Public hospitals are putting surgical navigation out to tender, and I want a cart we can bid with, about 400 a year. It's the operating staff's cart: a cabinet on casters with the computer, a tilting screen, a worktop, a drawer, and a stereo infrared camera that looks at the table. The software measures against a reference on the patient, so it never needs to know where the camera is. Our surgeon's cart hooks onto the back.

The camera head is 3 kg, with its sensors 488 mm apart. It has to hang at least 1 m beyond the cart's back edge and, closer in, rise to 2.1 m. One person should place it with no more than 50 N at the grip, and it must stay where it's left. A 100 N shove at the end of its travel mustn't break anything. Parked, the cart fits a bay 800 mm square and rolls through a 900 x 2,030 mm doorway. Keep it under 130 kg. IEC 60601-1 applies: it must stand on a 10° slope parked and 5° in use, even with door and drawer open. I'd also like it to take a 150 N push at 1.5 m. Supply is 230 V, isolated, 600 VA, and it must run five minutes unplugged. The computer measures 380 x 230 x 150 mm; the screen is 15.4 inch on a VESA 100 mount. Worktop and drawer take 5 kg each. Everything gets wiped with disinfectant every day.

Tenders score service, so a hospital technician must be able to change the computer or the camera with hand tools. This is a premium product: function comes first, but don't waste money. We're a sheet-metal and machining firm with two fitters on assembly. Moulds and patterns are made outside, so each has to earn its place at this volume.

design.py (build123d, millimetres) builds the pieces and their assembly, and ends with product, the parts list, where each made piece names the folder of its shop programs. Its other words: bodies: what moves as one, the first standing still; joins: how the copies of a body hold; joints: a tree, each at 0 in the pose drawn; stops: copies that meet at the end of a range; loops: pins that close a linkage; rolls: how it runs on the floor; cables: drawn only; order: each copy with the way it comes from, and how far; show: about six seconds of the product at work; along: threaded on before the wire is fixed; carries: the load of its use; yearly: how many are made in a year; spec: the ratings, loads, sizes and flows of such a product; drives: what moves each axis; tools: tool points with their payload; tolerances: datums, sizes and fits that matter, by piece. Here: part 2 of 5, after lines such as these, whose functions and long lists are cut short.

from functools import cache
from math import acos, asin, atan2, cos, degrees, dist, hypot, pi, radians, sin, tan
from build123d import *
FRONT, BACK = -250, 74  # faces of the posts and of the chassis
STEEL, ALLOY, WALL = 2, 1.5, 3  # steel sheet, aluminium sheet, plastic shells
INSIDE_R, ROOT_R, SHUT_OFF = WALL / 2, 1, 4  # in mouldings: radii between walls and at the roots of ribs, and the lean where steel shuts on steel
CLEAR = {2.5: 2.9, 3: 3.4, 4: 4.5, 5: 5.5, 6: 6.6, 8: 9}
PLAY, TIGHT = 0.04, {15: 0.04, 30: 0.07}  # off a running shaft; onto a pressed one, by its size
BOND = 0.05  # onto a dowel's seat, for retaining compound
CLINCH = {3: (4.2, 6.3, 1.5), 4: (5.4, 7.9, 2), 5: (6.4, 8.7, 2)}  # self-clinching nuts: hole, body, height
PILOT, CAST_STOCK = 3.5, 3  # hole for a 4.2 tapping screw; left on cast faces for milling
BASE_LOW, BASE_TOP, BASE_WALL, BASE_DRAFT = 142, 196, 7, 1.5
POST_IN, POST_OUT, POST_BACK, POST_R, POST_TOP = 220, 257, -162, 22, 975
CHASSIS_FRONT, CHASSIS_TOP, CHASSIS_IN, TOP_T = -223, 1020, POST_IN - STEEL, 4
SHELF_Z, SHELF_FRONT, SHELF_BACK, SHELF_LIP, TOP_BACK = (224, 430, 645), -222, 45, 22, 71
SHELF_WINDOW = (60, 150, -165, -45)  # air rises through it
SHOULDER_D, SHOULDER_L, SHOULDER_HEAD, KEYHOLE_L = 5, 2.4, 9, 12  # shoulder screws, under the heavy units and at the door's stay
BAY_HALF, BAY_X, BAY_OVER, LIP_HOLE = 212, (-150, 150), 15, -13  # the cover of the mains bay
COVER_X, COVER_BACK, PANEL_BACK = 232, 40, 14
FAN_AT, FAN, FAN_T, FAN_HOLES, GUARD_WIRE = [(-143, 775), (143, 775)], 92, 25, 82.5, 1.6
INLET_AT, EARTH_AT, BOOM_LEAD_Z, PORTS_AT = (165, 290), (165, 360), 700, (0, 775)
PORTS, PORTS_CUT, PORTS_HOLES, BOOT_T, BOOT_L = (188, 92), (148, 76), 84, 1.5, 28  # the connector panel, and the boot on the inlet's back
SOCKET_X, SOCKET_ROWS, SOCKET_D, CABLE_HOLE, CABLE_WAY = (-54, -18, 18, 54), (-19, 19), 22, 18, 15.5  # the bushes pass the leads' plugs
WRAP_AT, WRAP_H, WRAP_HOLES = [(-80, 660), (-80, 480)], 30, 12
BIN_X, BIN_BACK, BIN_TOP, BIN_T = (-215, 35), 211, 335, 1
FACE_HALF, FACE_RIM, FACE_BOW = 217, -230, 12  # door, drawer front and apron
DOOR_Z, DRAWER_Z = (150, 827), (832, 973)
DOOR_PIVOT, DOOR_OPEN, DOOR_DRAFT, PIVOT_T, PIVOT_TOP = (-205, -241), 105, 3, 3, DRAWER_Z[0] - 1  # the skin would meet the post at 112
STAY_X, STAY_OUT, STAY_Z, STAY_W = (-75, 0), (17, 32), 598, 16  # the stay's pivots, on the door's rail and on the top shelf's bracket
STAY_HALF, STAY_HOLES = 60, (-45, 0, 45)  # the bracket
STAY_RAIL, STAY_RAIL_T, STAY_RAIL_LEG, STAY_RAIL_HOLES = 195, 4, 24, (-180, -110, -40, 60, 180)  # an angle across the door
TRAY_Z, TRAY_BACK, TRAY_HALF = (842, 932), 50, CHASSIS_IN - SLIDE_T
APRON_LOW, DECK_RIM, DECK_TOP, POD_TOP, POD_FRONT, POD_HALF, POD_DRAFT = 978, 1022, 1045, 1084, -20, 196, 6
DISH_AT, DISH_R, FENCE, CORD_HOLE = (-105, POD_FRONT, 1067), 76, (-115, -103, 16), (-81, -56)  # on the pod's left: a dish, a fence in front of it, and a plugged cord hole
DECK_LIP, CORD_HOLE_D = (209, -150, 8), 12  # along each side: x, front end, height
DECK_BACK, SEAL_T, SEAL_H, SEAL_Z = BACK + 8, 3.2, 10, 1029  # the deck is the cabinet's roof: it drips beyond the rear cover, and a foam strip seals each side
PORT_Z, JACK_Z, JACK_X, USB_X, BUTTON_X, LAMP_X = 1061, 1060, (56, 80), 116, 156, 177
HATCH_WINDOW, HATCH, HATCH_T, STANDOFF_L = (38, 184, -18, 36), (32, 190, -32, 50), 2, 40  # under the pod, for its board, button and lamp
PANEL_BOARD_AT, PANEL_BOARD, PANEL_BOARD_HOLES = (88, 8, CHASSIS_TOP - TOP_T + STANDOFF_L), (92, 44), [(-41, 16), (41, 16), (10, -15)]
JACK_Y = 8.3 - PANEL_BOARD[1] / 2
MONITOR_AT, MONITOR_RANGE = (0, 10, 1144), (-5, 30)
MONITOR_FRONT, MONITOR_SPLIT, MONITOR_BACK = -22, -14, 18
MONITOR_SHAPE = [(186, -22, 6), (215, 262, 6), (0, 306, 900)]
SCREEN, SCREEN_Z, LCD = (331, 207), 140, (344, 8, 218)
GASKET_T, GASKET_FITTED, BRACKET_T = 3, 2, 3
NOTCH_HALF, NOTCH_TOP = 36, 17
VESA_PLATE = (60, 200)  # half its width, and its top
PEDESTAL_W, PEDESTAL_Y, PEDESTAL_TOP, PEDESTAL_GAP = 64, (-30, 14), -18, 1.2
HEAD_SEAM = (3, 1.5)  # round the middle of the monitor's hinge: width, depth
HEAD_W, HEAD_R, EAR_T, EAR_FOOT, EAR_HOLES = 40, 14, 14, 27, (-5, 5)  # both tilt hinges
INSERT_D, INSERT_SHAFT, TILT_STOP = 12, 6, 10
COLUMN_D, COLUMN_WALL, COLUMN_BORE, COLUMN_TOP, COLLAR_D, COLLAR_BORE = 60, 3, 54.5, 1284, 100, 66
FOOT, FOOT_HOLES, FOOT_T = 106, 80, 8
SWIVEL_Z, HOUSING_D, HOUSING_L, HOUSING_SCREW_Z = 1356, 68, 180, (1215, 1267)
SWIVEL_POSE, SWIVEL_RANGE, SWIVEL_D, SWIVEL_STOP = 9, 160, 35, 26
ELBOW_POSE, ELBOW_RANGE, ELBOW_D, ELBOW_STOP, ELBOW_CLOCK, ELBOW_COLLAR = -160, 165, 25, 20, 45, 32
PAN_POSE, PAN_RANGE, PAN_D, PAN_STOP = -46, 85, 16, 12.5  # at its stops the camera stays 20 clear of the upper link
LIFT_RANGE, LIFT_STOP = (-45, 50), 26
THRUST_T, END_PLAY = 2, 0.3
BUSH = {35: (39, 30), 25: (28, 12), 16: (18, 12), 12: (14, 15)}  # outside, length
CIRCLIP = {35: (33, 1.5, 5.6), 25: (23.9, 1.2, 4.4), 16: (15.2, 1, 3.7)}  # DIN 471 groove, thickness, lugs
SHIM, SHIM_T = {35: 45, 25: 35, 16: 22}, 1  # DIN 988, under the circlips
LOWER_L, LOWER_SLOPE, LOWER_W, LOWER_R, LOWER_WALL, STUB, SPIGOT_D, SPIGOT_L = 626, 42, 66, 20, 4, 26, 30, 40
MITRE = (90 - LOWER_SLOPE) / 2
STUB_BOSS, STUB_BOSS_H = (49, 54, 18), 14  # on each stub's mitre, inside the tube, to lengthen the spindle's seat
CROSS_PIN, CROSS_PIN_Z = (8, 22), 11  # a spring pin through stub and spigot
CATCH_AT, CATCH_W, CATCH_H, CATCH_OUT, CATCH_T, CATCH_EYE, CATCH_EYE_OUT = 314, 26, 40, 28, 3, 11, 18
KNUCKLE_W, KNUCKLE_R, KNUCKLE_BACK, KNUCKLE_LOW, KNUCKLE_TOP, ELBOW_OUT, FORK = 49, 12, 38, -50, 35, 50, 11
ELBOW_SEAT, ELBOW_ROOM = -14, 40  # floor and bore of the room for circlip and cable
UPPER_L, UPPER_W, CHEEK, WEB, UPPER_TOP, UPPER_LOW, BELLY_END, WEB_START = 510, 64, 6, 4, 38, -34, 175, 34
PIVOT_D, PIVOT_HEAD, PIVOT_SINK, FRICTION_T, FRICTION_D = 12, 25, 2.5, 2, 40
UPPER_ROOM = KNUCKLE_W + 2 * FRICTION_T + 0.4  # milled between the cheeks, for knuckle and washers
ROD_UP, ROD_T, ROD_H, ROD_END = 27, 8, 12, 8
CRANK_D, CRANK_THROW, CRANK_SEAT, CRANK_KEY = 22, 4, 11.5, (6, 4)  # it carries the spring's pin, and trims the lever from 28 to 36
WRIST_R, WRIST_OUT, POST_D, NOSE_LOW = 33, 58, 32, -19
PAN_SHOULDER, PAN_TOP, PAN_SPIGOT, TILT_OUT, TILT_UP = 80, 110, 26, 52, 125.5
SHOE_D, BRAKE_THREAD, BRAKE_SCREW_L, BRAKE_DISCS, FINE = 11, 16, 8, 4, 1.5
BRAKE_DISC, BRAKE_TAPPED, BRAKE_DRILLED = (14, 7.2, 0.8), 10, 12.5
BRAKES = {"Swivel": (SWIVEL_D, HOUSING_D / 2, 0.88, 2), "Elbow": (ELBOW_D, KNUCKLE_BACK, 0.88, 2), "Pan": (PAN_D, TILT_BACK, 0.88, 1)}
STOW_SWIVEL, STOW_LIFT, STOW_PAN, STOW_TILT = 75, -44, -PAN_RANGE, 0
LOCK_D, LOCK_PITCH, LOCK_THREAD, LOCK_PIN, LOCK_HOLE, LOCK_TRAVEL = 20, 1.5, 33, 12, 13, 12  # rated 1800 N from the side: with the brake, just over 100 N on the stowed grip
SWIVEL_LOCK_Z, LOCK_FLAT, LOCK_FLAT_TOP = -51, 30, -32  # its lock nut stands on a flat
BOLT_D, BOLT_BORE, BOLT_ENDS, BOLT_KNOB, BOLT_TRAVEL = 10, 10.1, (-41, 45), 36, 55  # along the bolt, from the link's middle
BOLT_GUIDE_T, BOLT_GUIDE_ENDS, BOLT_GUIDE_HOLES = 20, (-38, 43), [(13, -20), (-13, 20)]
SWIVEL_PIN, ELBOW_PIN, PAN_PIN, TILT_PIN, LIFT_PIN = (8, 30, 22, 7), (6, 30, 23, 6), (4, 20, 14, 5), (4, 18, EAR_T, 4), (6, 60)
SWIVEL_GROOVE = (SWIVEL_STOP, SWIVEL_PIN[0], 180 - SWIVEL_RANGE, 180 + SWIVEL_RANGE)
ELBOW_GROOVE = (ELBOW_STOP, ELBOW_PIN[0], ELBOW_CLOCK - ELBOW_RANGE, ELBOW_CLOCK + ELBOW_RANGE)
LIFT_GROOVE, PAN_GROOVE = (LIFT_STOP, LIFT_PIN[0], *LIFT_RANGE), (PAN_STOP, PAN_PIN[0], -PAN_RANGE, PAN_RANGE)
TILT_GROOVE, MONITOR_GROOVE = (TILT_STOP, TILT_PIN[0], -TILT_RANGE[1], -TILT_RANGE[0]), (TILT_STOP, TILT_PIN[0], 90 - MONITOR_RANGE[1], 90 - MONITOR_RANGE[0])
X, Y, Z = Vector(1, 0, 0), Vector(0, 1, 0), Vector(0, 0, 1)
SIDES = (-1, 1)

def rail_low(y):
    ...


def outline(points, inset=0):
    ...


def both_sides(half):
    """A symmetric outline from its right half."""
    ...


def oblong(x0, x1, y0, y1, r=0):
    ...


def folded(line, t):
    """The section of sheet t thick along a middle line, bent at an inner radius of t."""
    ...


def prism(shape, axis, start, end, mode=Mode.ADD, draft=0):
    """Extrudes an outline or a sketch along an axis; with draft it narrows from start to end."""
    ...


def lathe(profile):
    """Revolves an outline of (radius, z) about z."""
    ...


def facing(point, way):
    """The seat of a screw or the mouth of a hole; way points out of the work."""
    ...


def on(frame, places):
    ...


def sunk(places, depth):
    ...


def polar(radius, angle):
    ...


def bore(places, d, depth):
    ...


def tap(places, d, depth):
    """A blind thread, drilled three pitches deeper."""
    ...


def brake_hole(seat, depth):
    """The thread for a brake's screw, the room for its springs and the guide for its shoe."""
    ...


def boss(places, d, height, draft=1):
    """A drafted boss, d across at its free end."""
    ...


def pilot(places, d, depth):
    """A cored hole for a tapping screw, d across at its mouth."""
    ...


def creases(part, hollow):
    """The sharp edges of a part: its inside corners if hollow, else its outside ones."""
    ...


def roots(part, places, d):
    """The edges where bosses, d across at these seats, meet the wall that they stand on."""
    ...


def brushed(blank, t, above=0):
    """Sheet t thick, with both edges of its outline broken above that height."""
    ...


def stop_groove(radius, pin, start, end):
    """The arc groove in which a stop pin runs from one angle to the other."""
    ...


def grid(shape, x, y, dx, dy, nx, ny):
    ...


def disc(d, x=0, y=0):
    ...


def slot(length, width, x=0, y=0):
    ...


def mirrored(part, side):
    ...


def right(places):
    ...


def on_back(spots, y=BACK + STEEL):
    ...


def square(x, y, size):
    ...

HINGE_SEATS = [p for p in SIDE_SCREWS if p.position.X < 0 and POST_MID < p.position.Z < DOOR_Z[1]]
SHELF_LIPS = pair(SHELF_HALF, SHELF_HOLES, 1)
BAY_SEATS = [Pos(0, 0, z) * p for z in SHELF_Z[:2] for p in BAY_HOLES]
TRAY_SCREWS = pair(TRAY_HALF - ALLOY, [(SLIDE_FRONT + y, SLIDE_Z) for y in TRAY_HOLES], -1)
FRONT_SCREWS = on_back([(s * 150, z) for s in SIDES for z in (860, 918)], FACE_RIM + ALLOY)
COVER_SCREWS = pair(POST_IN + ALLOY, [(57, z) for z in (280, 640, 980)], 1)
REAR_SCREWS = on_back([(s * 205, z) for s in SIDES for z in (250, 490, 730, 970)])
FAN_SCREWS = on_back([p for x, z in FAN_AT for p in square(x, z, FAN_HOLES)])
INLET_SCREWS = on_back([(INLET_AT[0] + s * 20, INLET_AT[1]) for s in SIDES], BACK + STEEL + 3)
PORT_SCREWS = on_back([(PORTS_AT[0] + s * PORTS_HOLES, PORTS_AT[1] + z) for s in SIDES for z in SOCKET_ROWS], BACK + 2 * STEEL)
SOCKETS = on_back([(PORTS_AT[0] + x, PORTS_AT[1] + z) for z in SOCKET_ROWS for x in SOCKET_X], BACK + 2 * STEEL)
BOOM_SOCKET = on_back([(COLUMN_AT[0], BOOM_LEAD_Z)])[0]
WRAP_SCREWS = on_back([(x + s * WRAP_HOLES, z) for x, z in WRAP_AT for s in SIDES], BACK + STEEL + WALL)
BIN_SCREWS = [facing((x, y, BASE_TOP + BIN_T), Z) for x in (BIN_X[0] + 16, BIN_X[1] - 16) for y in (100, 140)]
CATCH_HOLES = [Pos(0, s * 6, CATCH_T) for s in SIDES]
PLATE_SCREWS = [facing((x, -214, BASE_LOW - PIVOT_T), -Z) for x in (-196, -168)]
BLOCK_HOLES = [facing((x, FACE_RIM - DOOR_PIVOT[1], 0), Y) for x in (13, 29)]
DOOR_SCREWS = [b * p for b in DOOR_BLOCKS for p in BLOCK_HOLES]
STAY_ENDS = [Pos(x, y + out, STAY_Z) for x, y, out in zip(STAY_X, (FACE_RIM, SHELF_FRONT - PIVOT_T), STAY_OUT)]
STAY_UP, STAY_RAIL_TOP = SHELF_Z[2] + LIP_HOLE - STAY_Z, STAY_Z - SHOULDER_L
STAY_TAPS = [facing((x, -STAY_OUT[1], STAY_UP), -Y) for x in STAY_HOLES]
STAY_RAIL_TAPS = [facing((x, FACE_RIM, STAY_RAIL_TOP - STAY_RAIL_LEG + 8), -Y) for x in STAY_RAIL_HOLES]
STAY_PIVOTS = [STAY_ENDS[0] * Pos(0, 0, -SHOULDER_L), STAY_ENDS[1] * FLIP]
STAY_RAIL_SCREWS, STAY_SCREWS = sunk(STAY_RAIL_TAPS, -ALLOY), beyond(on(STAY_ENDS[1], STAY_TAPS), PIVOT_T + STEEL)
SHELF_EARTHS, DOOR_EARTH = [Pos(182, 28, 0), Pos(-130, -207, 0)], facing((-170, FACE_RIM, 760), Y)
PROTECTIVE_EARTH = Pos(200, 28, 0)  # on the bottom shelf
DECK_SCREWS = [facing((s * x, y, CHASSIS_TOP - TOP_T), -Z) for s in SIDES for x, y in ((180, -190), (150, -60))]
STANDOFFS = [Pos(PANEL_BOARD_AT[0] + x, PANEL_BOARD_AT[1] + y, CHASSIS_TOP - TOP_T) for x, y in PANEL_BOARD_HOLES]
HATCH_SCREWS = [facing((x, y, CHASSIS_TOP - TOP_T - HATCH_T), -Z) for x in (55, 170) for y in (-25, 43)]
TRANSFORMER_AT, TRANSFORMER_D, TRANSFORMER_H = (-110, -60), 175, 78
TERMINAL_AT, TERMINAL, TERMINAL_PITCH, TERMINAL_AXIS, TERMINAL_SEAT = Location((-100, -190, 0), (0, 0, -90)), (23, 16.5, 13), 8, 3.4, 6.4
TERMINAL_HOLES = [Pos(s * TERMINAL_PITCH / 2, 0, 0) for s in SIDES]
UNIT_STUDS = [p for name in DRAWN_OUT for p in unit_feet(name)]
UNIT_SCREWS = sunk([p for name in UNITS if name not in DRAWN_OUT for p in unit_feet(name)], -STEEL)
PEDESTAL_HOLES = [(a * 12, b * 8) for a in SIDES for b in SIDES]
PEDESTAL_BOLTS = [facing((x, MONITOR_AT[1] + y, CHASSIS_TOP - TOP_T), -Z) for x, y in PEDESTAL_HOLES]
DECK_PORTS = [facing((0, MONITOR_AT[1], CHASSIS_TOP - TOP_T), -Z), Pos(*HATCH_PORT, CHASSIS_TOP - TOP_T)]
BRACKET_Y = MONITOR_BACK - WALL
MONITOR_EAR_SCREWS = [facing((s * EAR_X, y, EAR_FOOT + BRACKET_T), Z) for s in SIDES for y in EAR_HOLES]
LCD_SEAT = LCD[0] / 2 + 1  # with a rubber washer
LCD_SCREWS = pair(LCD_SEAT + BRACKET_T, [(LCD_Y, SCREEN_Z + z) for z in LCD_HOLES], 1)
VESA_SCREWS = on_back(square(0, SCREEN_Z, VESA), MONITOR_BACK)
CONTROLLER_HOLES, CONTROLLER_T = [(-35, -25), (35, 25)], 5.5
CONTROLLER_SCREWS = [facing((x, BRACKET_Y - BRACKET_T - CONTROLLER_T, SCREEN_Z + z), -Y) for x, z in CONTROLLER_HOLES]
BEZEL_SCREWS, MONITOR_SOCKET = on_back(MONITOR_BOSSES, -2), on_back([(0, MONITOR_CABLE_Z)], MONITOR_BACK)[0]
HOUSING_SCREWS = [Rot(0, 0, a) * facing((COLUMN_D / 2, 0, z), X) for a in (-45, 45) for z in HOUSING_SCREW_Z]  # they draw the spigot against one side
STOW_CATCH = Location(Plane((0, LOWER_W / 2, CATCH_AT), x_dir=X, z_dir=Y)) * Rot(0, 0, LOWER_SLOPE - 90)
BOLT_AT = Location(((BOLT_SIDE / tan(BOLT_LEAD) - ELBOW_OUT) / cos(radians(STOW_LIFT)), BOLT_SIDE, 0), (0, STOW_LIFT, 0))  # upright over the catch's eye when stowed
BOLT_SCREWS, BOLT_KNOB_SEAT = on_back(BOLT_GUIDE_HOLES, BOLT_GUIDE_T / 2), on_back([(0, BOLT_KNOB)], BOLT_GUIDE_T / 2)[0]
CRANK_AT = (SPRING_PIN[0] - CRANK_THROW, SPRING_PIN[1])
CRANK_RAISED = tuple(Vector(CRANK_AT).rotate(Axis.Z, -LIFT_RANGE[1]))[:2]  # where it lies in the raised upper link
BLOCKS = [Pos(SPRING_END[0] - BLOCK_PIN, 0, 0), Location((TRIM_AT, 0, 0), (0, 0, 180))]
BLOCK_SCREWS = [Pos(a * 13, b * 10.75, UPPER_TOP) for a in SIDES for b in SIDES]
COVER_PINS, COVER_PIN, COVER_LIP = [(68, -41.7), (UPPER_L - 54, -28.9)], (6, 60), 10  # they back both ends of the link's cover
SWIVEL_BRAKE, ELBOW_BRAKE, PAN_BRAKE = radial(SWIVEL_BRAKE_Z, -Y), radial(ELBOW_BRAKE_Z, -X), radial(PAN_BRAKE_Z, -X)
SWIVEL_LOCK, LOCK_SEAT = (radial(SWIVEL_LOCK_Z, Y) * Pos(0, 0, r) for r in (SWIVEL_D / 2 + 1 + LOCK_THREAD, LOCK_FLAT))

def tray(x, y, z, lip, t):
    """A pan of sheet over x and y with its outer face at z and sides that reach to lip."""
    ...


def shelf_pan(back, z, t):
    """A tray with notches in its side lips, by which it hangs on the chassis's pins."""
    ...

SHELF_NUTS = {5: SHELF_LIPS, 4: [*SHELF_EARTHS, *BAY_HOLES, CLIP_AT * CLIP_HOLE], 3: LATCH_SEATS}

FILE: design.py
def make_shelf():
    with BuildPart() as shelf:
        shelf_pan(SHELF_BACK, 0, STEEL)
        for d, seats in SHELF_NUTS.items():
            bore(seats, CLINCH[d][0], STEEL)
        bore([Pos(*tuple(p.position)[:2], 0) for p in UNIT_SCREWS], CLEAR[4], STEEL)
        bore(on(Pos(0, 0, -SHELF_Z[2]), STAY_SCREWS), CLEAR[4], STEEL)
        for x, y, _ in (p.position for p in UNIT_STUDS):
            prism(slot(SHOULDER_D + 0.4, KEYHOLE_L + SHOULDER_D + 0.4, x, y - KEYHOLE_L / 2), Z, -STEEL, 0, Mode.SUBTRACT)
            bore([Pos(x, y - KEYHOLE_L, 0)], SHOULDER_HEAD + 2, STEEL)
        bore([Pos(*TRANSFORMER_AT, 0)], CLEAR[8], STEEL)
        bore([PROTECTIVE_EARTH], 5, STEEL)
        bore(on(TERMINAL_AT, TERMINAL_HOLES), 2.5, STEEL)
        prism(oblong(*SHELF_WINDOW, 10), Z, -STEEL, 0, Mode.SUBTRACT)
    return shelf.part


def make_top_plate():
    """It takes a push on the monitor, through the pedestal. Its only openings lie under the pod."""
    with BuildPart() as plate:
        shelf_pan(TOP_BACK, CHASSIS_TOP, TOP_T)
        bore(on(Pos(0, 0, CHASSIS_TOP), SHELF_LIPS), CLINCH[5][0], TOP_T)
        bore(DECK_SCREWS + PEDESTAL_BOLTS, CLEAR[5], TOP_T)
        bore(sunk(HATCH_SCREWS, HATCH_T), CLINCH[4][0], TOP_T)
        bore(DECK_PORTS[:1], CABLE_HOLE, TOP_T)
        prism(oblong(*HATCH_WINDOW, 4), Z, CHASSIS_TOP - TOP_T, CHASSIS_TOP, Mode.SUBTRACT)
    return plate.part


def make_hatch():
    """It carries the panel board, which comes down with it while the drawer is out."""
    with BuildPart() as hatch:
        prism(oblong(*HATCH, 4), Z, CHASSIS_TOP - TOP_T - HATCH_T, CHASSIS_TOP - TOP_T)
        bore(HATCH_SCREWS, CLEAR[4], HATCH_T)
        bore(STANDOFFS, CLEAR[3], HATCH_T)
        bore(DECK_PORTS[1:], CABLE_HOLE, HATCH_T)
    return hatch.part


def make_bay_cover():
    """It keeps fingers from the mains behind the door, and the backup supply and the computer in their keyholes."""
    with BuildPart() as cover:
        prism(oblong(-BAY_HALF, BAY_HALF, SHELF_Z[0] - SHELF_LIP, SHELF_Z[1] + BAY_OVER, 4), Y, SHELF_FRONT - ALLOY, SHELF_FRONT)
        prism(grid(slot(60, 4), 0, 300, 74, 12, 5, 6), Y, SHELF_FRONT - ALLOY, SHELF_FRONT, Mode.SUBTRACT)
        bore(sunk(BAY_SEATS, -ALLOY), CLEAR[5], ALLOY)
    return cover.part


# ---------------------------------------------------------------- covers
def side_cover(side):
    mid, step, knee, low = COVER_X - ALLOY / 2, COVER_BACK - ALLOY / 2, POST_BACK + 6, BASE_TOP + 1
    top = rail_low(COVER_BACK - 8) - 3
    with BuildPart() as sheet:
        prism(folded([(mid, POST_BACK - 5), (mid, step), (POST_IN + ALLOY / 2, step), (POST_IN + ALLOY / 2, BACK)], ALLOY), Z, low, top)
        prism([(POST_BACK - 5, low), (BACK, low), (BACK, top), (COVER_BACK - 8, top), (knee, rail_low(knee) - 3, 20),
               (POST_BACK + 2, POST_TOP - 2), (POST_BACK - 5, POST_TOP - 2)], X, 0, POST_OUT, Mode.INTERSECT)
        bore(right(COVER_SCREWS), CLEAR[5], ALLOY)
    return mirrored(sheet.part, side)


def make_left_side_cover():
    return brushed(side_cover(-1), ALLOY)


def make_right_side_cover():
    return brushed(side_cover(1), ALLOY)


def make_side_panel():
    front, notch = POST_BACK + 1, -100
    with BuildPart() as panel:
        prism([(front, 224), (PANEL_BACK, 224, 3), (PANEL_BACK, rail_low(PANEL_BACK) - 22, 3), (notch, rail_low(notch) - 22, 8), (notch, 880, 8), (front, 866),
               (front, 830), (-14, 830, 2), (-14, 792, 2), (front, 792)], X, -WALL / 2, WALL / 2)
    return panel.part


REAR_NUTS = {4: sunk(WRAP_SCREWS, WALL) + sunk(PORT_SCREWS, STEEL), 3: sunk(INLET_SCREWS, 3)}


def round_ports(size, r):
    (x, z), (w, h) = PORTS_AT, size
    return oblong(x - w / 2, x + w / 2, z - h / 2, z + h / 2, r)


REAR_PLAN = oblong(-POST_IN, POST_IN, BASE_TOP + 2, CHASSIS_TOP, 3)
INLET_CUT = oblong(INLET_AT[0] - 13.75, INLET_AT[0] + 13.75, INLET_AT[1] - 23.75, INLET_AT[1] + 23.75, 1)  # IEC 60320 C14 inlet


def rear_vents():
    return [grid(slot(60, 5), -40, 390, 70, 10, 4, 8), *(grid(slot(68, 5), x, z, 0, 8, 1, 10) for x, z in FAN_AT)]


def make_rear_cover():
    with BuildPart() as cover:
        prism(REAR_PLAN, Y, BACK, BACK + STEEL)
        for cut in (INLET_CUT, round_ports(PORTS_CUT, 4), *rear_vents()):
            prism(cut, Y, BACK, BACK + STEEL, Mode.SUBTRACT)
        bore(REAR_SCREWS + FAN_SCREWS, CLEAR[5], STEEL)
        for d, seats in REAR_NUTS.items():
            bore(seats, CLINCH[d][0], STEEL)
        bore(on_back([EARTH_AT]), CLEAR[6], STEEL)
        bore([BOOM_SOCKET], 10.3, STEEL)
    return cover.part


def make_connector_panel():
    """It is plugged up outside the closed cabinet, and screwed on last."""
    with BuildPart() as panel:
        prism(round_ports(PORTS, 5), Y, BACK + STEEL, BACK + 2 * STEEL)
        bore(SOCKETS, SOCKET_D + 0.4, STEEL)
        bore(PORT_SCREWS, CLEAR[4], STEEL)
    return panel.part


def wrap_room():
    with BuildPart() as room:
        prism(oblong(-20, 20, -7, 7, 5), Z, WRAP_H + WALL, WALL, draft=1.5)
    return room.part


def make_cable_wrap():
    with BuildPart() as wrap:
        prism(oblong(-23, 23, -10, 10, 8), Z, WRAP_H, 0, draft=1.5)
        prism(oblong(-23, 23, -10, 34, 8), Z, WRAP_H, WRAP_H + WALL)
        add(wrap_room(), mode=Mode.SUBTRACT)
        bore([Pos(s * WRAP_HOLES, 0, WALL) for s in SIDES], CLEAR[4], WALL)
    return wrap.part


def bin_blank():
    (x0, x1), t, low = BIN_X, BIN_T, BASE_TOP + 2 * BIN_T
    with BuildPart() as bin_:
        prism(folded([(x0 + t / 2, BACK + 10), (x0 + t / 2, BIN_BACK - t / 2), (x1 - t / 2, BIN_BACK - t / 2), (x1 - t / 2, BACK + 10)], t), Z, low, BIN_TOP)
        for wall, way in ((x0, 1), (x1, -1)):
            prism(folded([(wall + way * t / 2, low + 10), (wall + way * t / 2, BASE_TOP + t / 2), (wall + way * 26, BASE_TOP + t / 2)], t), Y, BACK + 10, 155)
        prism(grid(slot(13, 13), 148, 262, 22, 22, 5, 5), X, x0, x1, Mode.SUBTRACT)
        prism(grid(slot(13, 13), (x0 + x1) / 2, 262, 22, 22, 10, 5), Y, BIN_BACK - t, BIN_BACK, Mode.SUBTRACT)
        bore(BIN_SCREWS, CLEAR[6], t)
    return bin_.part


def make_bin():
    return brushed(bin_blank(), BIN_T, BASE_TOP + 1.5 * BIN_T)


def make_catch():
    """A keeper with three walls: on the rail for the other cart's docking hook, on the boom for the stow bolt."""
    t, half, wall = CATCH_T, (CATCH_H - CATCH_T) / 2, CATCH_W / 2 + 1.5 * CATCH_T
    with BuildPart() as catch:
        prism(folded([(-half, CATCH_OUT), (-half, t / 2), (half, t / 2), (half, CATCH_OUT)], t), X, -CATCH_W / 2, CATCH_W / 2)
        prism(oblong(-CATCH_W / 2, CATCH_W / 2, -CATCH_OUT, CATCH_OUT, 4), Y, -CATCH_H, CATCH_H, Mode.INTERSECT)
        prism(folded([(0, t / 2), (wall, t / 2), (wall, CATCH_OUT)], t), Y, 2 * t - CATCH_H / 2, CATCH_H / 2 - 2 * t)
        bore(on_back([(0, CATCH_EYE_OUT)], CATCH_H / 2), CATCH_EYE, CATCH_H)
        bore(CATCH_HOLES, CLEAR[4], t)
    return catch.part


DECK_PLAN = both_sides([(58, FRONT + 17, 60), (116, FRONT - 10, 80), (FACE_HALF, FRONT, 6), (FACE_HALF, CHASSIS_FRONT - 5, 8), (POST_IN + 1.5, CHASSIS_FRONT + 3, 8),
                        (POST_IN + 1.5, POST_BACK + 6, 6), (COVER_X - 3, POST_BACK + 16, 6), (COVER_X - 3, COVER_BACK - 3, 6), (POST_IN - 1.5, COVER_BACK - 3, 4), (POST_IN - 1.5, DECK_BACK, 6)])


@cache
def deck_body(inset=0):
    pod, plinth = oblong(-POD_HALF, POD_HALF, POD_FRONT, BACK - 4, 12), oblong(-38, 38, POD_FRONT - 12, POD_FRONT + 20, 6)
    with BuildPart() as body:
        prism(outline(DECK_PLAN, inset), Z, APRON_LOW, DECK_TOP + 5, draft=1)
        prism([(FRONT - 30, 900), (FRONT - 30, 1028 - inset), (-140, DECK_TOP - inset, 400), (100, DECK_TOP - inset), (100, 900)], X, -POST_OUT, POST_OUT, Mode.INTERSECT)
        fillet([edge for edge in creases(body.part, False) if edge.center().Z > DECK_RIM], INSIDE_R if inset else WALL)
        prism(outline(pod, inset), Z, DECK_TOP - 5, POD_TOP - inset, draft=POD_DRAFT)
        fillet(body.faces().sort_by(Axis.Z)[-1].edges(), 5 - inset)
        prism(outline(plinth, inset), Z, DECK_TOP - 5, DECK_TOP + 21 - inset, draft=2)
        with Locations(Pos(*DISH_AT) * Location((0, 0, DISH_R), (0, 90, 0))):
            Sphere(DISH_R + inset, mode=Mode.SUBTRACT)
        fillet([edge for edge in creases(body.part, not inset) if edge.center().Z > DECK_RIM], INSIDE_R)
    return body.part


DECK_PARTING = [(CHASSIS_FRONT - 4, APRON_LOW), (CHASSIS_FRONT - 1, DECK_RIM), (200, DECK_RIM)]


def deck_ports():
    """Two jacks, a USB-A socket, the button and the lamp."""
    return [*(disc(10.5, x, JACK_Z) for x in JACK_X), outline(oblong(USB_X - 8.5, USB_X + 8.5, PORT_Z - 4.5, PORT_Z + 4.5, 1)),
            disc(12.6, BUTTON_X, PORT_Z - 0.15), disc(6.5, LAMP_X, PORT_Z - 0.15)]


def pedestal_opening():
    """It widens downward, for the mould's core."""
    with BuildPart() as opening:
        prism(Pos(0, MONITOR_AT[1]) * outline(PEDESTAL_SECTION, -PEDESTAL_GAP), Z, DECK_TOP + 17, POD_TOP + 1, draft=1)
    return opening.part


def make_deck():
    ribs = [FENCE, DECK_LIP, (-DECK_LIP[0], *DECK_LIP[1:])]
    with BuildPart() as deck:
        add(deck_body())
        for (x, front, high), back in zip(ribs, (POD_FRONT + 5, DECK_BACK - 6, DECK_BACK - 6)):
            prism(slot(WALL + 0.6, back - front, x, (front + back) / 2), Z, DECK_TOP - WALL, DECK_TOP + high, draft=1)
        fillet(creases(deck.part, True), ROOT_R)
        add(deck_body(WALL), mode=Mode.SUBTRACT)
        prism([*DECK_PARTING, (200, APRON_LOW)], X, -POST_OUT, POST_OUT, Mode.SUBTRACT)
        for seat in sunk(DECK_SCREWS, TOP_T):
            height = DECK_TOP - CHASSIS_TOP - 2 - max(0, -140 - seat.position.Y) * 0.13
            boss([seat], 8, height)
            pilot([seat], PILOT, height - 1.5)
        fillet(roots(deck.part, DECK_SCREWS, 8), ROOT_R)
        add(pedestal_opening(), mode=Mode.SUBTRACT)
        bore([Pos(*CORD_HOLE, DECK_TOP)], CORD_HOLE_D, WALL)
        for port in deck_ports():
            prism(port, Y, POD_FRONT - 1, POD_FRONT + 8, Mode.SUBTRACT)
    return deck.part


def make_panel_board():
    with BuildPart() as card:
        add(board(PANEL_BOARD, PANEL_BOARD_HOLES))
        bore([Pos(x - PANEL_BOARD_AT[0], JACK_Y + y, 1.6) for x in JACK_X for y in (-4.78, 2.22)], 1.5, 1.6)  # the jacks' pegs
    return card.part


# ---------------------------------------------------------------- door and drawer
def bowed_body(z, draft, inset=0):
    """The door's and the drawer's face, from z[0] to z[1]."""
    radius = (FACE_HALF**2 + FACE_BOW**2) / (2 * FACE_BOW)
    with BuildPart() as body:
        prism(oblong(inset - FACE_HALF, FACE_HALF - inset, z[0] + inset, z[1] - inset, 8 - inset), Y, FACE_RIM, FRONT - 2 * FACE_BOW, draft=draft)
        prism(disc(2 * (radius - inset), 0, FRONT - FACE_BOW + radius).rotate(Axis((0, FRONT - FACE_BOW + radius, 0), Z), 90), Z, 0, CHASSIS_TOP, Mode.INTERSECT)
        fillet(body.faces().sort_by(Axis.Y)[0].edges(), 4 - inset)
    return body.part


DOOR_PORTS = [facing((*DOOR_PIVOT, z), Z * s) for z, s in zip(DOOR_Z, SIDES)]


def make_door_skin():
    with BuildPart() as skin:
        add(bowed_body(DOOR_Z, DOOR_DRAFT))
        add(bowed_body(DOOR_Z, DOOR_DRAFT, WALL), mode=Mode.SUBTRACT)
        bore(DOOR_PORTS, 8, 5)
    return skin.part


def make_door_pan():
    mid, low, high, lip = FACE_RIM - ALLOY / 2, DOOR_Z[0] + WALL + 0.8, DOOR_Z[1] - WALL - 0.8, 16
    lean, half = lip * tan(radians(DOOR_DRAFT)), FACE_HALF - WALL - 1
    with BuildPart() as pan:
        prism(folded([(mid - lip, low + lean), (mid, low), (mid, high), (mid - lip, high - lean)], ALLOY), X, -160, 160)
        prism(oblong(9 - half, half - 9, low + 5, high - 5, 5), Y, FACE_RIM - ALLOY, FACE_RIM)
        prism(folded([(ALLOY / 2 - half, mid - 11), (ALLOY / 2 - half, mid), (half - ALLOY / 2, mid), (half - ALLOY / 2, mid - 11)], ALLOY), Z, low + 45, high - 45)
        bore(DOOR_SCREWS + STAY_RAIL_SCREWS, CLEAR[4], ALLOY)
        bore([DOOR_EARTH], CLINCH[4][0], ALLOY)
    return pan.part


DOOR_BLOCK = (-6.5, 36, FACE_RIM - ALLOY - DOOR_PIVOT[1] - 15, FACE_RIM - ALLOY - DOOR_PIVOT[1])
DOOR_SOCKETS, DOOR_SOCKET = [facing((0, 0, -15), -Z), facing((0, 0, 15), Z)], (6.2, 12)


def make_door_block():
    with BuildPart() as block:
        prism(oblong(*DOOR_BLOCK), Z, -15, 15)
        bore(DOOR_SOCKETS, *DOOR_SOCKET)
        bore(sunk(BLOCK_HOLES, ALLOY), 3.4, 15)
    return block.part


def make_upper_pivot():
    (x, y), t, top, wall = DOOR_PIVOT, PIVOT_T, PIVOT_TOP, -CHASSIS_IN
    with BuildPart() as bracket:
        prism(folded([(wall + t / 2, top - 42), (wall + t / 2, top - t / 2), (x + 14, top - t / 2)], t), Y, CHASSIS_FRONT + 4, -175)
        prism([(x - 6, CHASSIS_FRONT + 4), (x - 6, y - 6, 6), (x + 6, y - 6, 6), (x + 14, CHASSIS_FRONT + 4)], Z, top - t, top)
        bore([Pos(x, y, top)], 6, t)
        bore(sunk(HINGE_SEATS, -t), CLEAR[5], t)
    return bracket.part


def make_lower_pivot():
    x, y = DOOR_PIVOT
    with BuildPart() as plate:
        prism([(x - 6, y - 7, 5), (x + 8, y - 7, 5), (-158, -226, 5), (-158, -204, 5), (x - 1, -204, 5), (x - 6, -226)], Z, BASE_LOW - PIVOT_T, BASE_LOW)
        bore([Pos(x, y, BASE_LOW)], 6, PIVOT_T)
        bore(PLATE_SCREWS, CLEAR[5], PIVOT_T)
    return plate.part


def make_stay_bracket():
    """About the stay's pivot, on its underside. It spreads the stay's pull along the shelf's lip."""
    t, out = PIVOT_T, STAY_OUT[1]
    with BuildPart() as bracket:
        prism(folded([(t / 2 - out, STAY_UP + 8), (t / 2 - out, t / 2), (STAY_W / 2, t / 2)], t), X, -STAY_HALF, STAY_HALF)
        prism(both_sides([(STAY_HALF, -out), (STAY_HALF, 5 * t - out), (STAY_W, STAY_W / 2)]), Z, 0, 2 * STAY_UP, Mode.INTERSECT)
        bore([*STAY_TAPS, facing((0, 0, 0), -Z)], 4, t)
    return bracket.part


def make_stay_rail():
    """The door's beam: it takes the stay's pull in its flange, and spreads it over the pan's width."""
    t = STAY_RAIL_T
    leg, mid = FACE_RIM + t / 2, STAY_RAIL_TOP - t / 2
    with BuildPart() as rail:
        prism(folded([(leg, STAY_RAIL_TOP - STAY_RAIL_LEG), (leg, mid), (FACE_RIM + STAY_OUT[0] + 9, mid)], t), X, -STAY_RAIL, STAY_RAIL)
        bore([*STAY_RAIL_TAPS, STAY_PIVOTS[0]], 4, t)
    return rail.part


DOOR = Location((*DOOR_PIVOT, DOOR_Z[0]))
STAY_WAY = STAY_ENDS[1].position - STAY_ENDS[0].position
STAY_OPEN = (STAY_ENDS[1].position - (DOOR * Rot(0, 0, -DOOR_OPEN) * DOOR.inverse() * STAY_ENDS[0]).position).length
STAY = Location(Plane(STAY_ENDS[0].position - Z * ((SHOULDER_L + STEEL) / 2), x_dir=STAY_WAY, z_dir=Z))


def make_door_stay():
    """The end of its slot stops the door, 97 from the hinge."""
    start, end, width = STAY_WAY.length - 3, STAY_OPEN - 0.2, SHOULDER_D + 0.4
    with BuildPart() as stay:
        prism(slot(end + STAY_W, STAY_W, end / 2), Z, 0, STEEL)
        prism(slot(end - start + width, width, (start + end) / 2), Z, 0, STEEL, Mode.SUBTRACT)
        bore([Pos(0, 0, STEEL)], width, STEEL)
    return stay.part


FINGER_GRIP = both_sides([(75, FACE_RIM + 1), (70, FRONT - 7, 6)])  # 24 in front of the apron's scoop

def make_drawer_front():
    with BuildPart() as front:
        add(bowed_body(DRAWER_Z, 1.5))
        add(bowed_body(DRAWER_Z, 1.5, WALL), mode=Mode.SUBTRACT)
        boss(sunk(FRONT_SCREWS, ALLOY), 8, 24)
        fillet(roots(front.part, FRONT_SCREWS, 8), ROOT_R)
        pilot(sunk(FRONT_SCREWS, ALLOY), PILOT, 22.5)
        prism(FINGER_GRIP, Z, DRAWER_Z[1] - 6, DRAWER_Z[1] + 1, Mode.SUBTRACT)
    return front.part


def make_drawer_tray():
    with BuildPart() as pan:
        tray((-TRAY_HALF, TRAY_HALF), (FACE_RIM, TRAY_BACK), *TRAY_Z, ALLOY)
        bore(TRAY_SCREWS, CLEAR[4], ALLOY)
        bore(FRONT_SCREWS, CLEAR[5], ALLOY)
    return pan.part


# ---------------------------------------------------------------- monitor
def monitor_body(face, draft, inset=0):
    with BuildPart() as body:
        prism(outline(both_sides(MONITOR_SHAPE), inset), Y, MONITOR_SPLIT, face + (inset if face < 0 else -inset), draft=draft)
        fillet(body.faces().sort_by(Axis.Y)[0 if face < 0 else -1].edges(), INSIDE_R if inset else 2.5)
    return body.part


def notch(face, draft, top=NOTCH_TOP):
    """The room for the hinge."""
    with BuildPart() as room:
        prism(oblong(-NOTCH_HALF - 0.5, NOTCH_HALF + 0.5, -40, top + 0.5, 2), Y, face, MONITOR_SPLIT, draft=draft)
    return room.part


def make_bezel():
    with BuildPart() as bezel:
        add(monitor_body(MONITOR_FRONT, 2))
        add(monitor_body(MONITOR_FRONT, 2, WALL), mode=Mode.SUBTRACT)
        prism(oblong(-SCREEN[0] / 2 - 1, SCREEN[0] / 2 + 1, SCREEN_Z - SCREEN[1] / 2 - 1, SCREEN_Z + SCREEN[1] / 2 + 1, 2), Y, MONITOR_FRONT, MONITOR_FRONT + WALL, Mode.SUBTRACT, 15)
        add(notch(MONITOR_FRONT, SHUT_OFF), mode=Mode.SUBTRACT)
        boss(sunk(BEZEL_SCREWS, WALL), 8, 15)
        fillet(roots(bezel.part, BEZEL_SCREWS, 8), ROOT_R)
        pilot(sunk(BEZEL_SCREWS, WALL), PILOT, 14)
    return bezel.part


def monitor_wells():
    """The screws' wells in the monitor's back."""
    with BuildPart() as wells:
        boss([p * Rot(180, 0, 0) for p in BEZEL_SCREWS], 9.5, MONITOR_BACK + 3, 1.5)
        fillet(wells.edges().group_by(Axis.Y)[0], ROOT_R / 2)
    return wells.part


def make_monitor_back():
    with BuildPart() as back:
        add(monitor_body(MONITOR_BACK, 3))
        add(monitor_body(MONITOR_BACK, 3, WALL), mode=Mode.SUBTRACT)
        add(notch(MONITOR_BACK, 1, EAR_FOOT + 2 * BRACKET_T), mode=Mode.SUBTRACT)
        boss([p * Rot(180, 0, 0) for p in sunk(BEZEL_SCREWS, WALL)], 14, MONITOR_BACK + 4, 1.5)
        fillet(roots(back.part, BEZEL_SCREWS, 14), INSIDE_R)
        add(monitor_wells(), mode=Mode.SUBTRACT)
        bore(BEZEL_SCREWS + VESA_SCREWS, CLEAR[4], WALL)
        bore([MONITOR_SOCKET], 16.3, WALL)
        prism(grid(slot(40, 3), 0, 245, 50, 8, 5, 3), Y, BRACKET_Y, MONITOR_BACK, Mode.SUBTRACT)  # vents
        prism(oblong(-VESA_PLATE[0] - 1, VESA_PLATE[0] + 1, EAR_FOOT - 1, EAR_FOOT + 2 * BRACKET_T + 1, 2), Y, BRACKET_Y, MONITOR_BACK, Mode.SUBTRACT)  # for the VESA plate's foot
    return back.part


def make_display_bracket():
    t = BRACKET_T
    x, mid, front = LCD_SEAT + t / 2, BRACKET_Y - t / 2, MONITOR_FRONT + WALL + 0.5
    with BuildPart() as bracket:
        prism(folded([(-x, front), (-x, mid), (x, mid), (x, front)], t), Z, EAR_FOOT + 10, 215)
        prism(grid(oblong(-42, 42, -68, 68, 10), 0, 128, 226, 0, 2, 1), Y, BRACKET_Y - t, BRACKET_Y, Mode.SUBTRACT)
        bore(LCD_SCREWS, CLEAR[3], t)
        bore(sunk(VESA_SCREWS, WALL), CLINCH[4][0], t)
        bore(sunk(CONTROLLER_SCREWS, CONTROLLER_T), 2.5, t)
        bore(sunk([MONITOR_SOCKET], WALL), 28, t)
    return bracket.part


def make_vesa_plate():
    """It joins the four threads in the screen's back to the hinge's ears, which hang under its foot."""
    t, (half, top) = BRACKET_T, VESA_PLATE
    mid = MONITOR_BACK + t / 2
    with BuildPart() as plate:
        prism(folded([(-HEAD_R, EAR_FOOT + t / 2), (mid, EAR_FOOT + t / 2), (mid, top + 1)], t), X, -half - 1, half + 1)
        prism(both_sides([(half, 0), (half, top, 8)]), Y, -40, 40, Mode.INTERSECT)
        bore(sunk(VESA_SCREWS, -t) + MONITOR_EAR_SCREWS, CLEAR[4], t)
        bore(sunk([MONITOR_SOCKET], -t), 24, t)
    return plate.part


PEDESTAL_SECTION = oblong(-PEDESTAL_W / 2, PEDESTAL_W / 2, *PEDESTAL_Y, 4)
PEDESTAL_BORE, PEDESTAL_NOTCH = 16, slot(10, 56, 0, PEDESTAL_TOP)
PEDESTAL_NOTCH_END = -PEDESTAL_BORE / 2 - 3


def make_pedestal():
    """It stands under the screen's drip edge: the hinge head covers the holes in its top and its front slot is blind. The lead leaves by the rear slot."""
    low = CHASSIS_TOP - MONITOR_AT[2]
    with BuildPart() as pedestal:
        prism(PEDESTAL_SECTION, Z, low, PEDESTAL_TOP)
        bore([Pos(x, y, PEDESTAL_TOP) for x, y in PEDESTAL_HOLES], CLEAR[5], PEDESTAL_TOP - low)
        bore([Pos(0, 0, PEDESTAL_TOP)], PEDESTAL_BORE, PEDESTAL_TOP - low)
        prism(PEDESTAL_NOTCH, Y, PEDESTAL_Y[0], PEDESTAL_NOTCH_END, Mode.SUBTRACT)
        prism(PEDESTAL_NOTCH, Y, 0, PEDESTAL_Y[1], Mode.SUBTRACT)
    return pedestal.part


HEAD_SIDE = [(-HEAD_R, PEDESTAL_TOP), (HEAD_R, PEDESTAL_TOP), (HEAD_R, HEAD_R, HEAD_R), (-HEAD_R, HEAD_R, HEAD_R)]
SEAM_R = HEAD_R - HEAD_SEAM[1]
SEAM_FLOOR = [(SEAM_R, PEDESTAL_TOP - 5), (SEAM_R, SEAM_R, SEAM_R), (-SEAM_R, SEAM_R, SEAM_R), (-SEAM_R, PEDESTAL_TOP - 5)]
HEAD_TAPS = [facing((x, y, PEDESTAL_TOP), -Z) for x, y in PEDESTAL_HOLES]
EAR_SIDE = [(-HEAD_R, -HEAD_R, HEAD_R), (HEAD_R, -HEAD_R, HEAD_R), (HEAD_R, EAR_FOOT), (-HEAD_R, EAR_FOOT)]
EAR_TAPS = [facing((x, EAR_FOOT, 0), Y) for x in EAR_HOLES]


def make_monitor_head():
    with BuildPart() as head:
        prism(HEAD_SIDE, X, -HEAD_W / 2, HEAD_W / 2)
        prism(outline(HEAD_SIDE) - outline(SEAM_FLOOR), X, -HEAD_SEAM[0] / 2, HEAD_SEAM[0] / 2, Mode.SUBTRACT)
        bore([facing((HEAD_W / 2, 0, 0), X)], INSERT_SHAFT, HEAD_W)
        for s in SIDES:
            prism(stop_groove(*MONITOR_GROOVE), X, s * (HEAD_W / 2 - TILT_PIN[3]), s * HEAD_W / 2, Mode.SUBTRACT)
        tap(HEAD_TAPS, 5, 14)
    return head.part


def make_hinge_ear():
    """Its foot lies toward +y."""
    with BuildPart() as ear:
        prism(EAR_SIDE, Z, -EAR_T / 2, EAR_T / 2)
        bore([Pos(0, 0, EAR_T / 2)], INSERT_D, EAR_T)
        bore([Pos(0, TILT_STOP, EAR_T / 2)], TILT_PIN[0] + BOND, EAR_T)
        tap(EAR_TAPS, 4, 11)
    return ear.part


# ---------------------------------------------------------------- column and lower link
COLUMN_PORT, COLUMN_BORED = facing((-COLUMN_D / 2, 0, BOOM_LEAD_Z), -X), COLUMN_TOP - SWIVEL_Z + THRUST_T + HOUSING_L + 2


def column_profile():
    r, seat, hole, foot, floor = COLUMN_D / 2, COLUMN_BORE / 2, COLUMN_D / 2 - COLUMN_WALL, BASE_TOP + FOOT_T, COLUMN_TOP - COLUMN_BORED
    return [(r, foot), (r, COLUMN_TOP), (seat, COLUMN_TOP), (seat, floor), (hole, floor), (hole, foot)]


def make_column():
    with BuildPart() as column:
        lathe(column_profile())
        bore(HOUSING_SCREWS, CLEAR[6], 6)
        bore([COLUMN_PORT], CABLE_HOLE, 8)
    return column.part


def make_column_foot():
    with BuildPart() as foot:
        prism(oblong(-FOOT / 2, FOOT / 2, -FOOT / 2, FOOT / 2, 13), Z, 0, FOOT_T)
        bore([Pos(x, y, FOOT_T) for x, y in square(0, 0, FOOT_HOLES)], CLEAR[8], FOOT_T)
        bore([Pos(0, 0, FOOT_T)], 30, FOOT_T)
    return foot.part


def bushed(d, low, high):
    """The inner side, from the top down, of a sleeve with a bush seat at each end."""
    seat, length = BUSH[d][0] / 2, BUSH[d][1]
    return [(seat + 0.5, high), (seat, high - 0.5), (seat, high - length), (d / 2 + 0.5, high - length), (d / 2 + 0.5, low + length), (seat, low + length), (seat, low + 0.5), (seat + 0.5, low)]


HOUSING_STEP, HOUSING_SPIGOT = COLUMN_TOP - SWIVEL_Z + THRUST_T, COLUMN_BORE - 2 * PLAY
SWIVEL_DRAG, HOUSING_TAPS = SWIVEL_BRAKE * Pos(0, 0, HOUSING_D / 2), [Pos(0, 0, THRUST_T - SWIVEL_Z) * p for p in HOUSING_SCREWS]


def housing_profile():
    r, spigot = HOUSING_D / 2, HOUSING_SPIGOT / 2
    return [(spigot - 1, -HOUSING_L), (spigot, 1 - HOUSING_L), (spigot, HOUSING_STEP), (r - 1, HOUSING_STEP), (r, HOUSING_STEP + 1), (r, -1), (r - 1, 0), *bushed(SWIVEL_D, -HOUSING_L, 0)]


def make_swivel_housing():
    with BuildPart() as housing:
        lathe(housing_profile())
        prism(stop_groove(*SWIVEL_GROOVE), Z, -SWIVEL_PIN[3], 0, Mode.SUBTRACT)
        bore(HOUSING_TAPS, 6, 14)
        brake_hole(SWIVEL_DRAG, 20)
        prism(oblong(-HOUSING_D / 2, HOUSING_D / 2, HOUSING_STEP, LOCK_FLAT_TOP), Y, LOCK_FLAT, HOUSING_D, Mode.SUBTRACT)
        bore([LOCK_SEAT], LOCK_D, 17)
    return housing.part


def spindle_profile(d, spigot, spigot_l, collar, length, hole):
    """A hollow spindle, pressed in below z = 0, with room for a shim and a circlip beyond length."""
    groove, clip, _ = CIRCLIP[d]
    r, s, at = (d - PLAY) / 2, (spigot + TIGHT[spigot]) / 2, length + SHIM_T + END_PLAY
    end = at + clip + 4
    step = [(collar / 2, 0), (collar / 2, THRUST_T - 0.4), (r, THRUST_T - 0.4)] if collar > d else [(r, 0)]
    return [(hole / 2, -spigot_l), (s - 0.5, -spigot_l), (s, 0.5 - spigot_l), (s, 0), *step, (r, at), (groove / 2, at), (groove / 2, at + clip + 0.1), (r, at + clip + 0.1),
            (r, end - 0.5), (r - 0.5, end), (hole / 2, end)]


SWIVEL_SPINDLE = spindle_profile(SWIVEL_D, SPIGOT_D, SPIGOT_L, 0, THRUST_T + HOUSING_L, 22)
ELBOW_SPINDLE = spindle_profile(ELBOW_D, SPIGOT_D, SPIGOT_L, ELBOW_COLLAR, THRUST_T + ELBOW_SEAT - KNUCKLE_LOW, 16)
PAN_SPINDLE = spindle_profile(PAN_D, PAN_D - 1, -NOSE_LOW - 1, 0, PAN_TOP, 11)
STUB_CROSS = facing((0, -LOWER_W / 2, CROSS_PIN_Z), -Y)  # a jig clocks each spindle by this hole as it is pressed in
SPIGOT_CROSS = facing((0, -(SPIGOT_D + TIGHT[SPIGOT_D]) / 2, -CROSS_PIN_Z), -Y)
SWIVEL_SOCKET = Rot(0, 0, STOW_SWIVEL) * facing((0, SWIVEL_D / 2, THRUST_T - SWIVEL_LOCK_Z), Y)


def make_swivel_spindle():
    with BuildPart() as spindle:
        lathe(SWIVEL_SPINDLE)
        bore([SWIVEL_SOCKET], LOCK_HOLE, 10)
        bore([SPIGOT_CROSS], CROSS_PIN[0], 10)
    return spindle.part


def make_elbow_spindle():
    with BuildPart() as spindle:
        lathe(ELBOW_SPINDLE)
        bore([SPIGOT_CROSS], CROSS_PIN[0], 10)
    return spindle.part


def make_pan_spindle():
    with BuildPart() as spindle:
        lathe(PAN_SPINDLE)
    return spindle.part


def shoe_profile(name):
    """Along z, from the spindle's axis outward."""
    d, face, fitted, nest = BRAKES[name]
    r, tip, back = (SHOE_D - PLAY) / 2, d / 2 - 2.5, face - BRAKE_SCREW_L - BRAKE_DISCS / nest * (fitted + (nest - 1) * BRAKE_DISC[2])
    return [(0, tip), (r, tip), (r, back - 0.3), (r - 0.3, back), (0, back)]


def brake_shoe(name):
    with BuildPart() as shoe:
        lathe(shoe_profile(name))
        prism(disc(BRAKES[name][0] - PLAY), X, -SHOE_D, SHOE_D, Mode.SUBTRACT)
    return shoe.part


def make_swivel_shoe():
    return brake_shoe("Swivel")


def make_elbow_shoe():
    return brake_shoe("Elbow")


def make_pan_shoe():
    return brake_shoe("Pan")


def thrust_washer(outside, hole, stop, pin):
    with BuildPart() as washer:
        prism(disc(outside), Z, 0, THRUST_T)
        bore([Pos(0, 0, THRUST_T)], hole, THRUST_T)
        prism(slot(stop + pin + 0.4, pin + 0.4, stop / 2), Z, 0, THRUST_T, Mode.SUBTRACT)  # the stop pin keeps it from turning
    return washer.part


def make_swivel_washer():
    return thrust_washer(LOWER_W, SWIVEL_D + 0.5, SWIVEL_STOP, SWIVEL_PIN[0])


def make_elbow_washer():
    return thrust_washer(LOWER_W - 2, ELBOW_COLLAR + 0.5, ELBOW_STOP, ELBOW_PIN[0])


def make_pan_washer():
    return thrust_washer(POST_D, PAN_D + 0.4, PAN_STOP, PAN_PIN[0])


def mitred(low, high):
    """Keeps what lies between two cuts of the lower link, given as (height, angle)."""
    (z0, a0), (z1, a1) = low, high
    prism([(s * 40, z + s * 40 * tan(radians(a))) for s, z, a in ((-1, z0, a0), (1, z0, a0), (1, z1, a1), (-1, z1, a1))], Y, -40, 40, Mode.INTERSECT)


def lower_section(inset=0):
    half = LOWER_W / 2 - inset
    return oblong(-half, half, -half, half, LOWER_R - inset)


STUB_PINS = [((-SWIVEL_STOP, 0, 0), SWIVEL_PIN), ((*polar(ELBOW_STOP, 180 - ELBOW_CLOCK), 0), ELBOW_PIN)]  # each end of the link uses one

STUB_MITRE = Location((0, 0, STUB), (0, MITRE, 0))
BOSS_PLAN = oblong(-STUB_BOSS[0] / 2, STUB_BOSS[0] / 2, -STUB_BOSS[1] / 2, STUB_BOSS[1] / 2, STUB_BOSS[2])


def make_link_stub():
    with BuildPart() as stub:
        prism(lower_section(), Z, -1, 2 * STUB)
        mitred((0, 0), (STUB, -MITRE))
        with BuildSketch(STUB_MITRE):
            add(outline(BOSS_PLAN))
        extrude(amount=STUB_BOSS_H)
        bore([facing((0, 0, 0), -Z)], SPIGOT_D, 2 * STUB)
        chamfer(stub.faces().sort_by(Axis.Z)[0].inner_wires()[0].edges(), 0.5)
        for at, (d, _, seat, _) in STUB_PINS:
            bore([facing(at, -Z)], d + BOND, seat)
        bore([STUB_CROSS], CROSS_PIN[0], CROSS_PIN[1])
    return stub.part


def make_lower_link():
    with BuildPart() as link:
        prism(lower_section(), Z, -40, LOWER_L + 40)
        prism(lower_section(LOWER_WALL), Z, -40, LOWER_L + 40, Mode.SUBTRACT)
        mitred((0, MITRE), (LOWER_L, MITRE))
        bore([STOW_CATCH * p for p in CATCH_HOLES], 4, 8)
    return link.part


# ---------------------------------------------------------------- elbow and upper link
ELBOW_DRAG, CRANK_Y = ELBOW_BRAKE * Pos(0, 0, KNUCKLE_BACK), (FORK + KNUCKLE_W) / 4
CRANK_LOCK = facing((ELBOW_OUT + CRANK_AT[0], CRANK_Y, KNUCKLE_LOW), -Z)
FORK_BACK, CABLE_UP = 14, 13  # the fork's floor behind its pivot, and the cable's way over the pivot
CAP_RING, CAP_GROOVE, CAP_LEAD = (36.5, 2), (-5.2, -2.5), 1  # the cap's O-ring, squeezed by an eighth
ELBOW_PORT, ELBOW_PORT_D = facing((ELBOW_OUT - FORK_BACK, 0, CABLE_UP), X), 10.5  # the lead's plug passes
KNUCKLE_SIDE = [(-KNUCKLE_BACK, KNUCKLE_LOW), (ELBOW_OUT + 12, KNUCKLE_LOW, 18), (ELBOW_OUT + KNUCKLE_TOP, -14, 30), (ELBOW_OUT + KNUCKLE_TOP, KNUCKLE_TOP, KNUCKLE_TOP), (-KNUCKLE_BACK, KNUCKLE_TOP)]


def cross_hole(x, z, d, width=KNUCKLE_W):
    bore([facing((x, width / 2, z), Y)], d, width)


def far_side(x, z, width=KNUCKLE_W):
    return [facing((x, width / 2, z), Y)]


def make_elbow_knuckle():
    half = KNUCKLE_W / 2
    with BuildPart() as knuckle:
        prism(KNUCKLE_SIDE, Y, -half, half)
        fillet(knuckle.edges().filter_by(Axis.Z).group_by(Axis.X)[0], KNUCKLE_R)
        prism(oblong(ELBOW_OUT - FORK_BACK, 100, -60, 60), Y, -FORK / 2, FORK / 2, Mode.SUBTRACT)
        bore([Pos(0, 0, KNUCKLE_TOP)], ELBOW_ROOM, KNUCKLE_TOP - ELBOW_SEAT)
        chamfer(knuckle.faces().sort_by(Axis.Z)[-1].inner_wires()[0].edges(), CAP_LEAD)
        bore([Pos(0, 0, KNUCKLE_TOP)], BUSH[ELBOW_D][0], KNUCKLE_TOP - KNUCKLE_LOW)
        prism(stop_groove(*ELBOW_GROOVE), Z, KNUCKLE_LOW, KNUCKLE_LOW + ELBOW_PIN[3], Mode.SUBTRACT)
        prism(Pos(ELBOW_OUT, 0) * stop_groove(*LIFT_GROOVE), Y, -half, half, Mode.SUBTRACT)
        cross_hole(ELBOW_OUT, 0, BUSH[PIVOT_D][0])
        cross_hole(ELBOW_OUT, ROD_UP, 6 + BOND)
        bore(far_side(ELBOW_OUT + CRANK_AT[0], CRANK_AT[1]), CRANK_D, half)
        bore([CRANK_LOCK], 6, 10)
        bore([ELBOW_PORT], ELBOW_PORT_D, 20)
        brake_hole(ELBOW_DRAG, 28)
    return knuckle.part


CRANK_L, CRANK_GROOVE = (KNUCKLE_W - FORK) / 2, 6.2
CRANK_PIN_SEAT = facing((CRANK_THROW, 0, 0), -Z)


def crank_profile():
    r, low, high = (CRANK_D - PLAY) / 2, (CRANK_L - CRANK_GROOVE) / 2, (CRANK_L + CRANK_GROOVE) / 2
    key, floor = CRANK_KEY[0], CRANK_L - CRANK_KEY[1]
    return [(0, 0), (r - 0.5, 0), (r, 0.5), (r, low), (r - 0.5, low), (r - 0.5, high), (r, high), (r, CRANK_L - 0.5), (r - 0.5, CRANK_L),
            (key / 2, CRANK_L), (key / 2, floor), (0, floor - 0.3 * key)]


def make_trim_crank():
    """A quarter turn either way changes the balance by an eighth. A set screw in the groove locks it."""
    with BuildPart() as crank:
        lathe(crank_profile())
        bore([CRANK_PIN_SEAT], 8 + BOND, CRANK_SEAT)
        prism(hexagon(CRANK_KEY[0] + 0.1), Z, CRANK_L - CRANK_KEY[1], CRANK_L, Mode.SUBTRACT)
    return crank.part


def cap_profile():
    r, root, (low, high) = ELBOW_ROOM / 2 - 0.05, CAP_RING[0] / 2, CAP_GROOVE
    rim = [(r + 2.5, 3), (r + 4, 2), (r + 4, 1), (r + 2.2, 1), (r + 2.2, 0)]  # a blade gets under it
    return [(0, 3), *rim, (r, 0), (r, high), (root, high), (root, low), (r, low), (r, -7.5), (r - 0.5, -8), (0, -8)]


def make_elbow_cap():
    with BuildPart() as cap:
        lathe(cap_profile())
    return cap.part


UPPER_SECTION = both_sides([(UPPER_W / 2 - CHEEK, UPPER_TOP - WEB, 6), (UPPER_W / 2 - CHEEK, KNUCKLE_LOW - 1), (UPPER_W / 2, KNUCKLE_LOW - 1), (UPPER_W / 2, UPPER_TOP, 12)])
UPPER_SIDE = [(-44.5, UPPER_TOP + 1, 44.5), (-44.5, KNUCKLE_LOW, 44.5), (45, KNUCKLE_LOW, 80), (BELLY_END, UPPER_LOW, 200), (UPPER_L + 36.5, UPPER_LOW, 36.5), (UPPER_L + 36.5, UPPER_TOP + 1, 36.5)]
TRIM_TRAVEL, TRIM_THREAD, TRIM_L = (-3, 9), 15, 70  # backed off by 7, with the link raised, the spring is slack
CRANK_PORT = CRANK_D + 1  # with the link raised, the crank is turned through it, or drawn
LIFT_PIN_SEAT = (UPPER_W + LIFT_PIN[1]) / 2  # reamed blind from the far cheek
BOLT_TAPS = on(BOLT_AT, sunk(BOLT_SCREWS, BOLT_GUIDE_T))
WEB_NOTCHES = [oblong(x0, x1, -UPPER_ROOM / 2, UPPER_ROOM / 2, 10.5) for x0, x1 in ((-58, WEB_START), (UPPER_L - WEB_START, UPPER_L + 50))]
TRIM_SLOTS = [slot(TRIM_TRAVEL[1] - TRIM_TRAVEL[0] + CLEAR[5], CLEAR[5], x + sum(TRIM_TRAVEL) / 2, y) for x, y, _ in ((BLOCKS[0] * p).position for p in BLOCK_SCREWS)]


def make_upper_link():
    with BuildPart() as link:
        prism(UPPER_SECTION, X, -50, UPPER_L + 50)
        prism(UPPER_SIDE, Y, -UPPER_W, UPPER_W, Mode.INTERSECT)
        for cut in WEB_NOTCHES:
            prism(cut, Z, KNUCKLE_LOW - 1, UPPER_TOP, Mode.SUBTRACT)
        for x in (0, UPPER_L):
            cross_hole(x, 0, PIVOT_D, UPPER_W)
            bore([facing((x, s * UPPER_W / 2, 0), Y * s) for s in SIDES], PIVOT_HEAD + 0.5, PIVOT_SINK)
        bore(far_side(LIFT_STOP, 0, UPPER_W), LIFT_PIN[0] + BOND, LIFT_PIN_SEAT)
        bore(far_side(LIFT_STOP, 0, UPPER_W), LIFT_PIN[0] - 0.2, LIFT_PIN_SEAT + 0.5)
        bore(far_side(*CRANK_RAISED, UPPER_W), CRANK_PORT, CHEEK)
        bore(BOLT_TAPS, 5, CHEEK)
        for at in COVER_PINS:
            bore(far_side(*at, UPPER_W), COVER_PIN[0] + BOND, COVER_PIN[1])
        bore([BLOCKS[1] * p for p in BLOCK_SCREWS], CLEAR[5], WEB)
        for cut in TRIM_SLOTS:
            prism(cut, Z, UPPER_TOP - WEB, UPPER_TOP, Mode.SUBTRACT)
    return link.part


BOLT_GUIDE_SIDE = [(x, z, 4) for x, z in ((-9, BOLT_GUIDE_ENDS[0]), (20, BOLT_GUIDE_ENDS[0]), (20, -14), (9, BOLT_GUIDE_ENDS[1]), (-20, BOLT_GUIDE_ENDS[1]), (-20, 14))]
BOLT_SLOT = slot(CLEAR[5], BOLT_TRAVEL + 5, 0, BOLT_KNOB - BOLT_TRAVEL / 2)
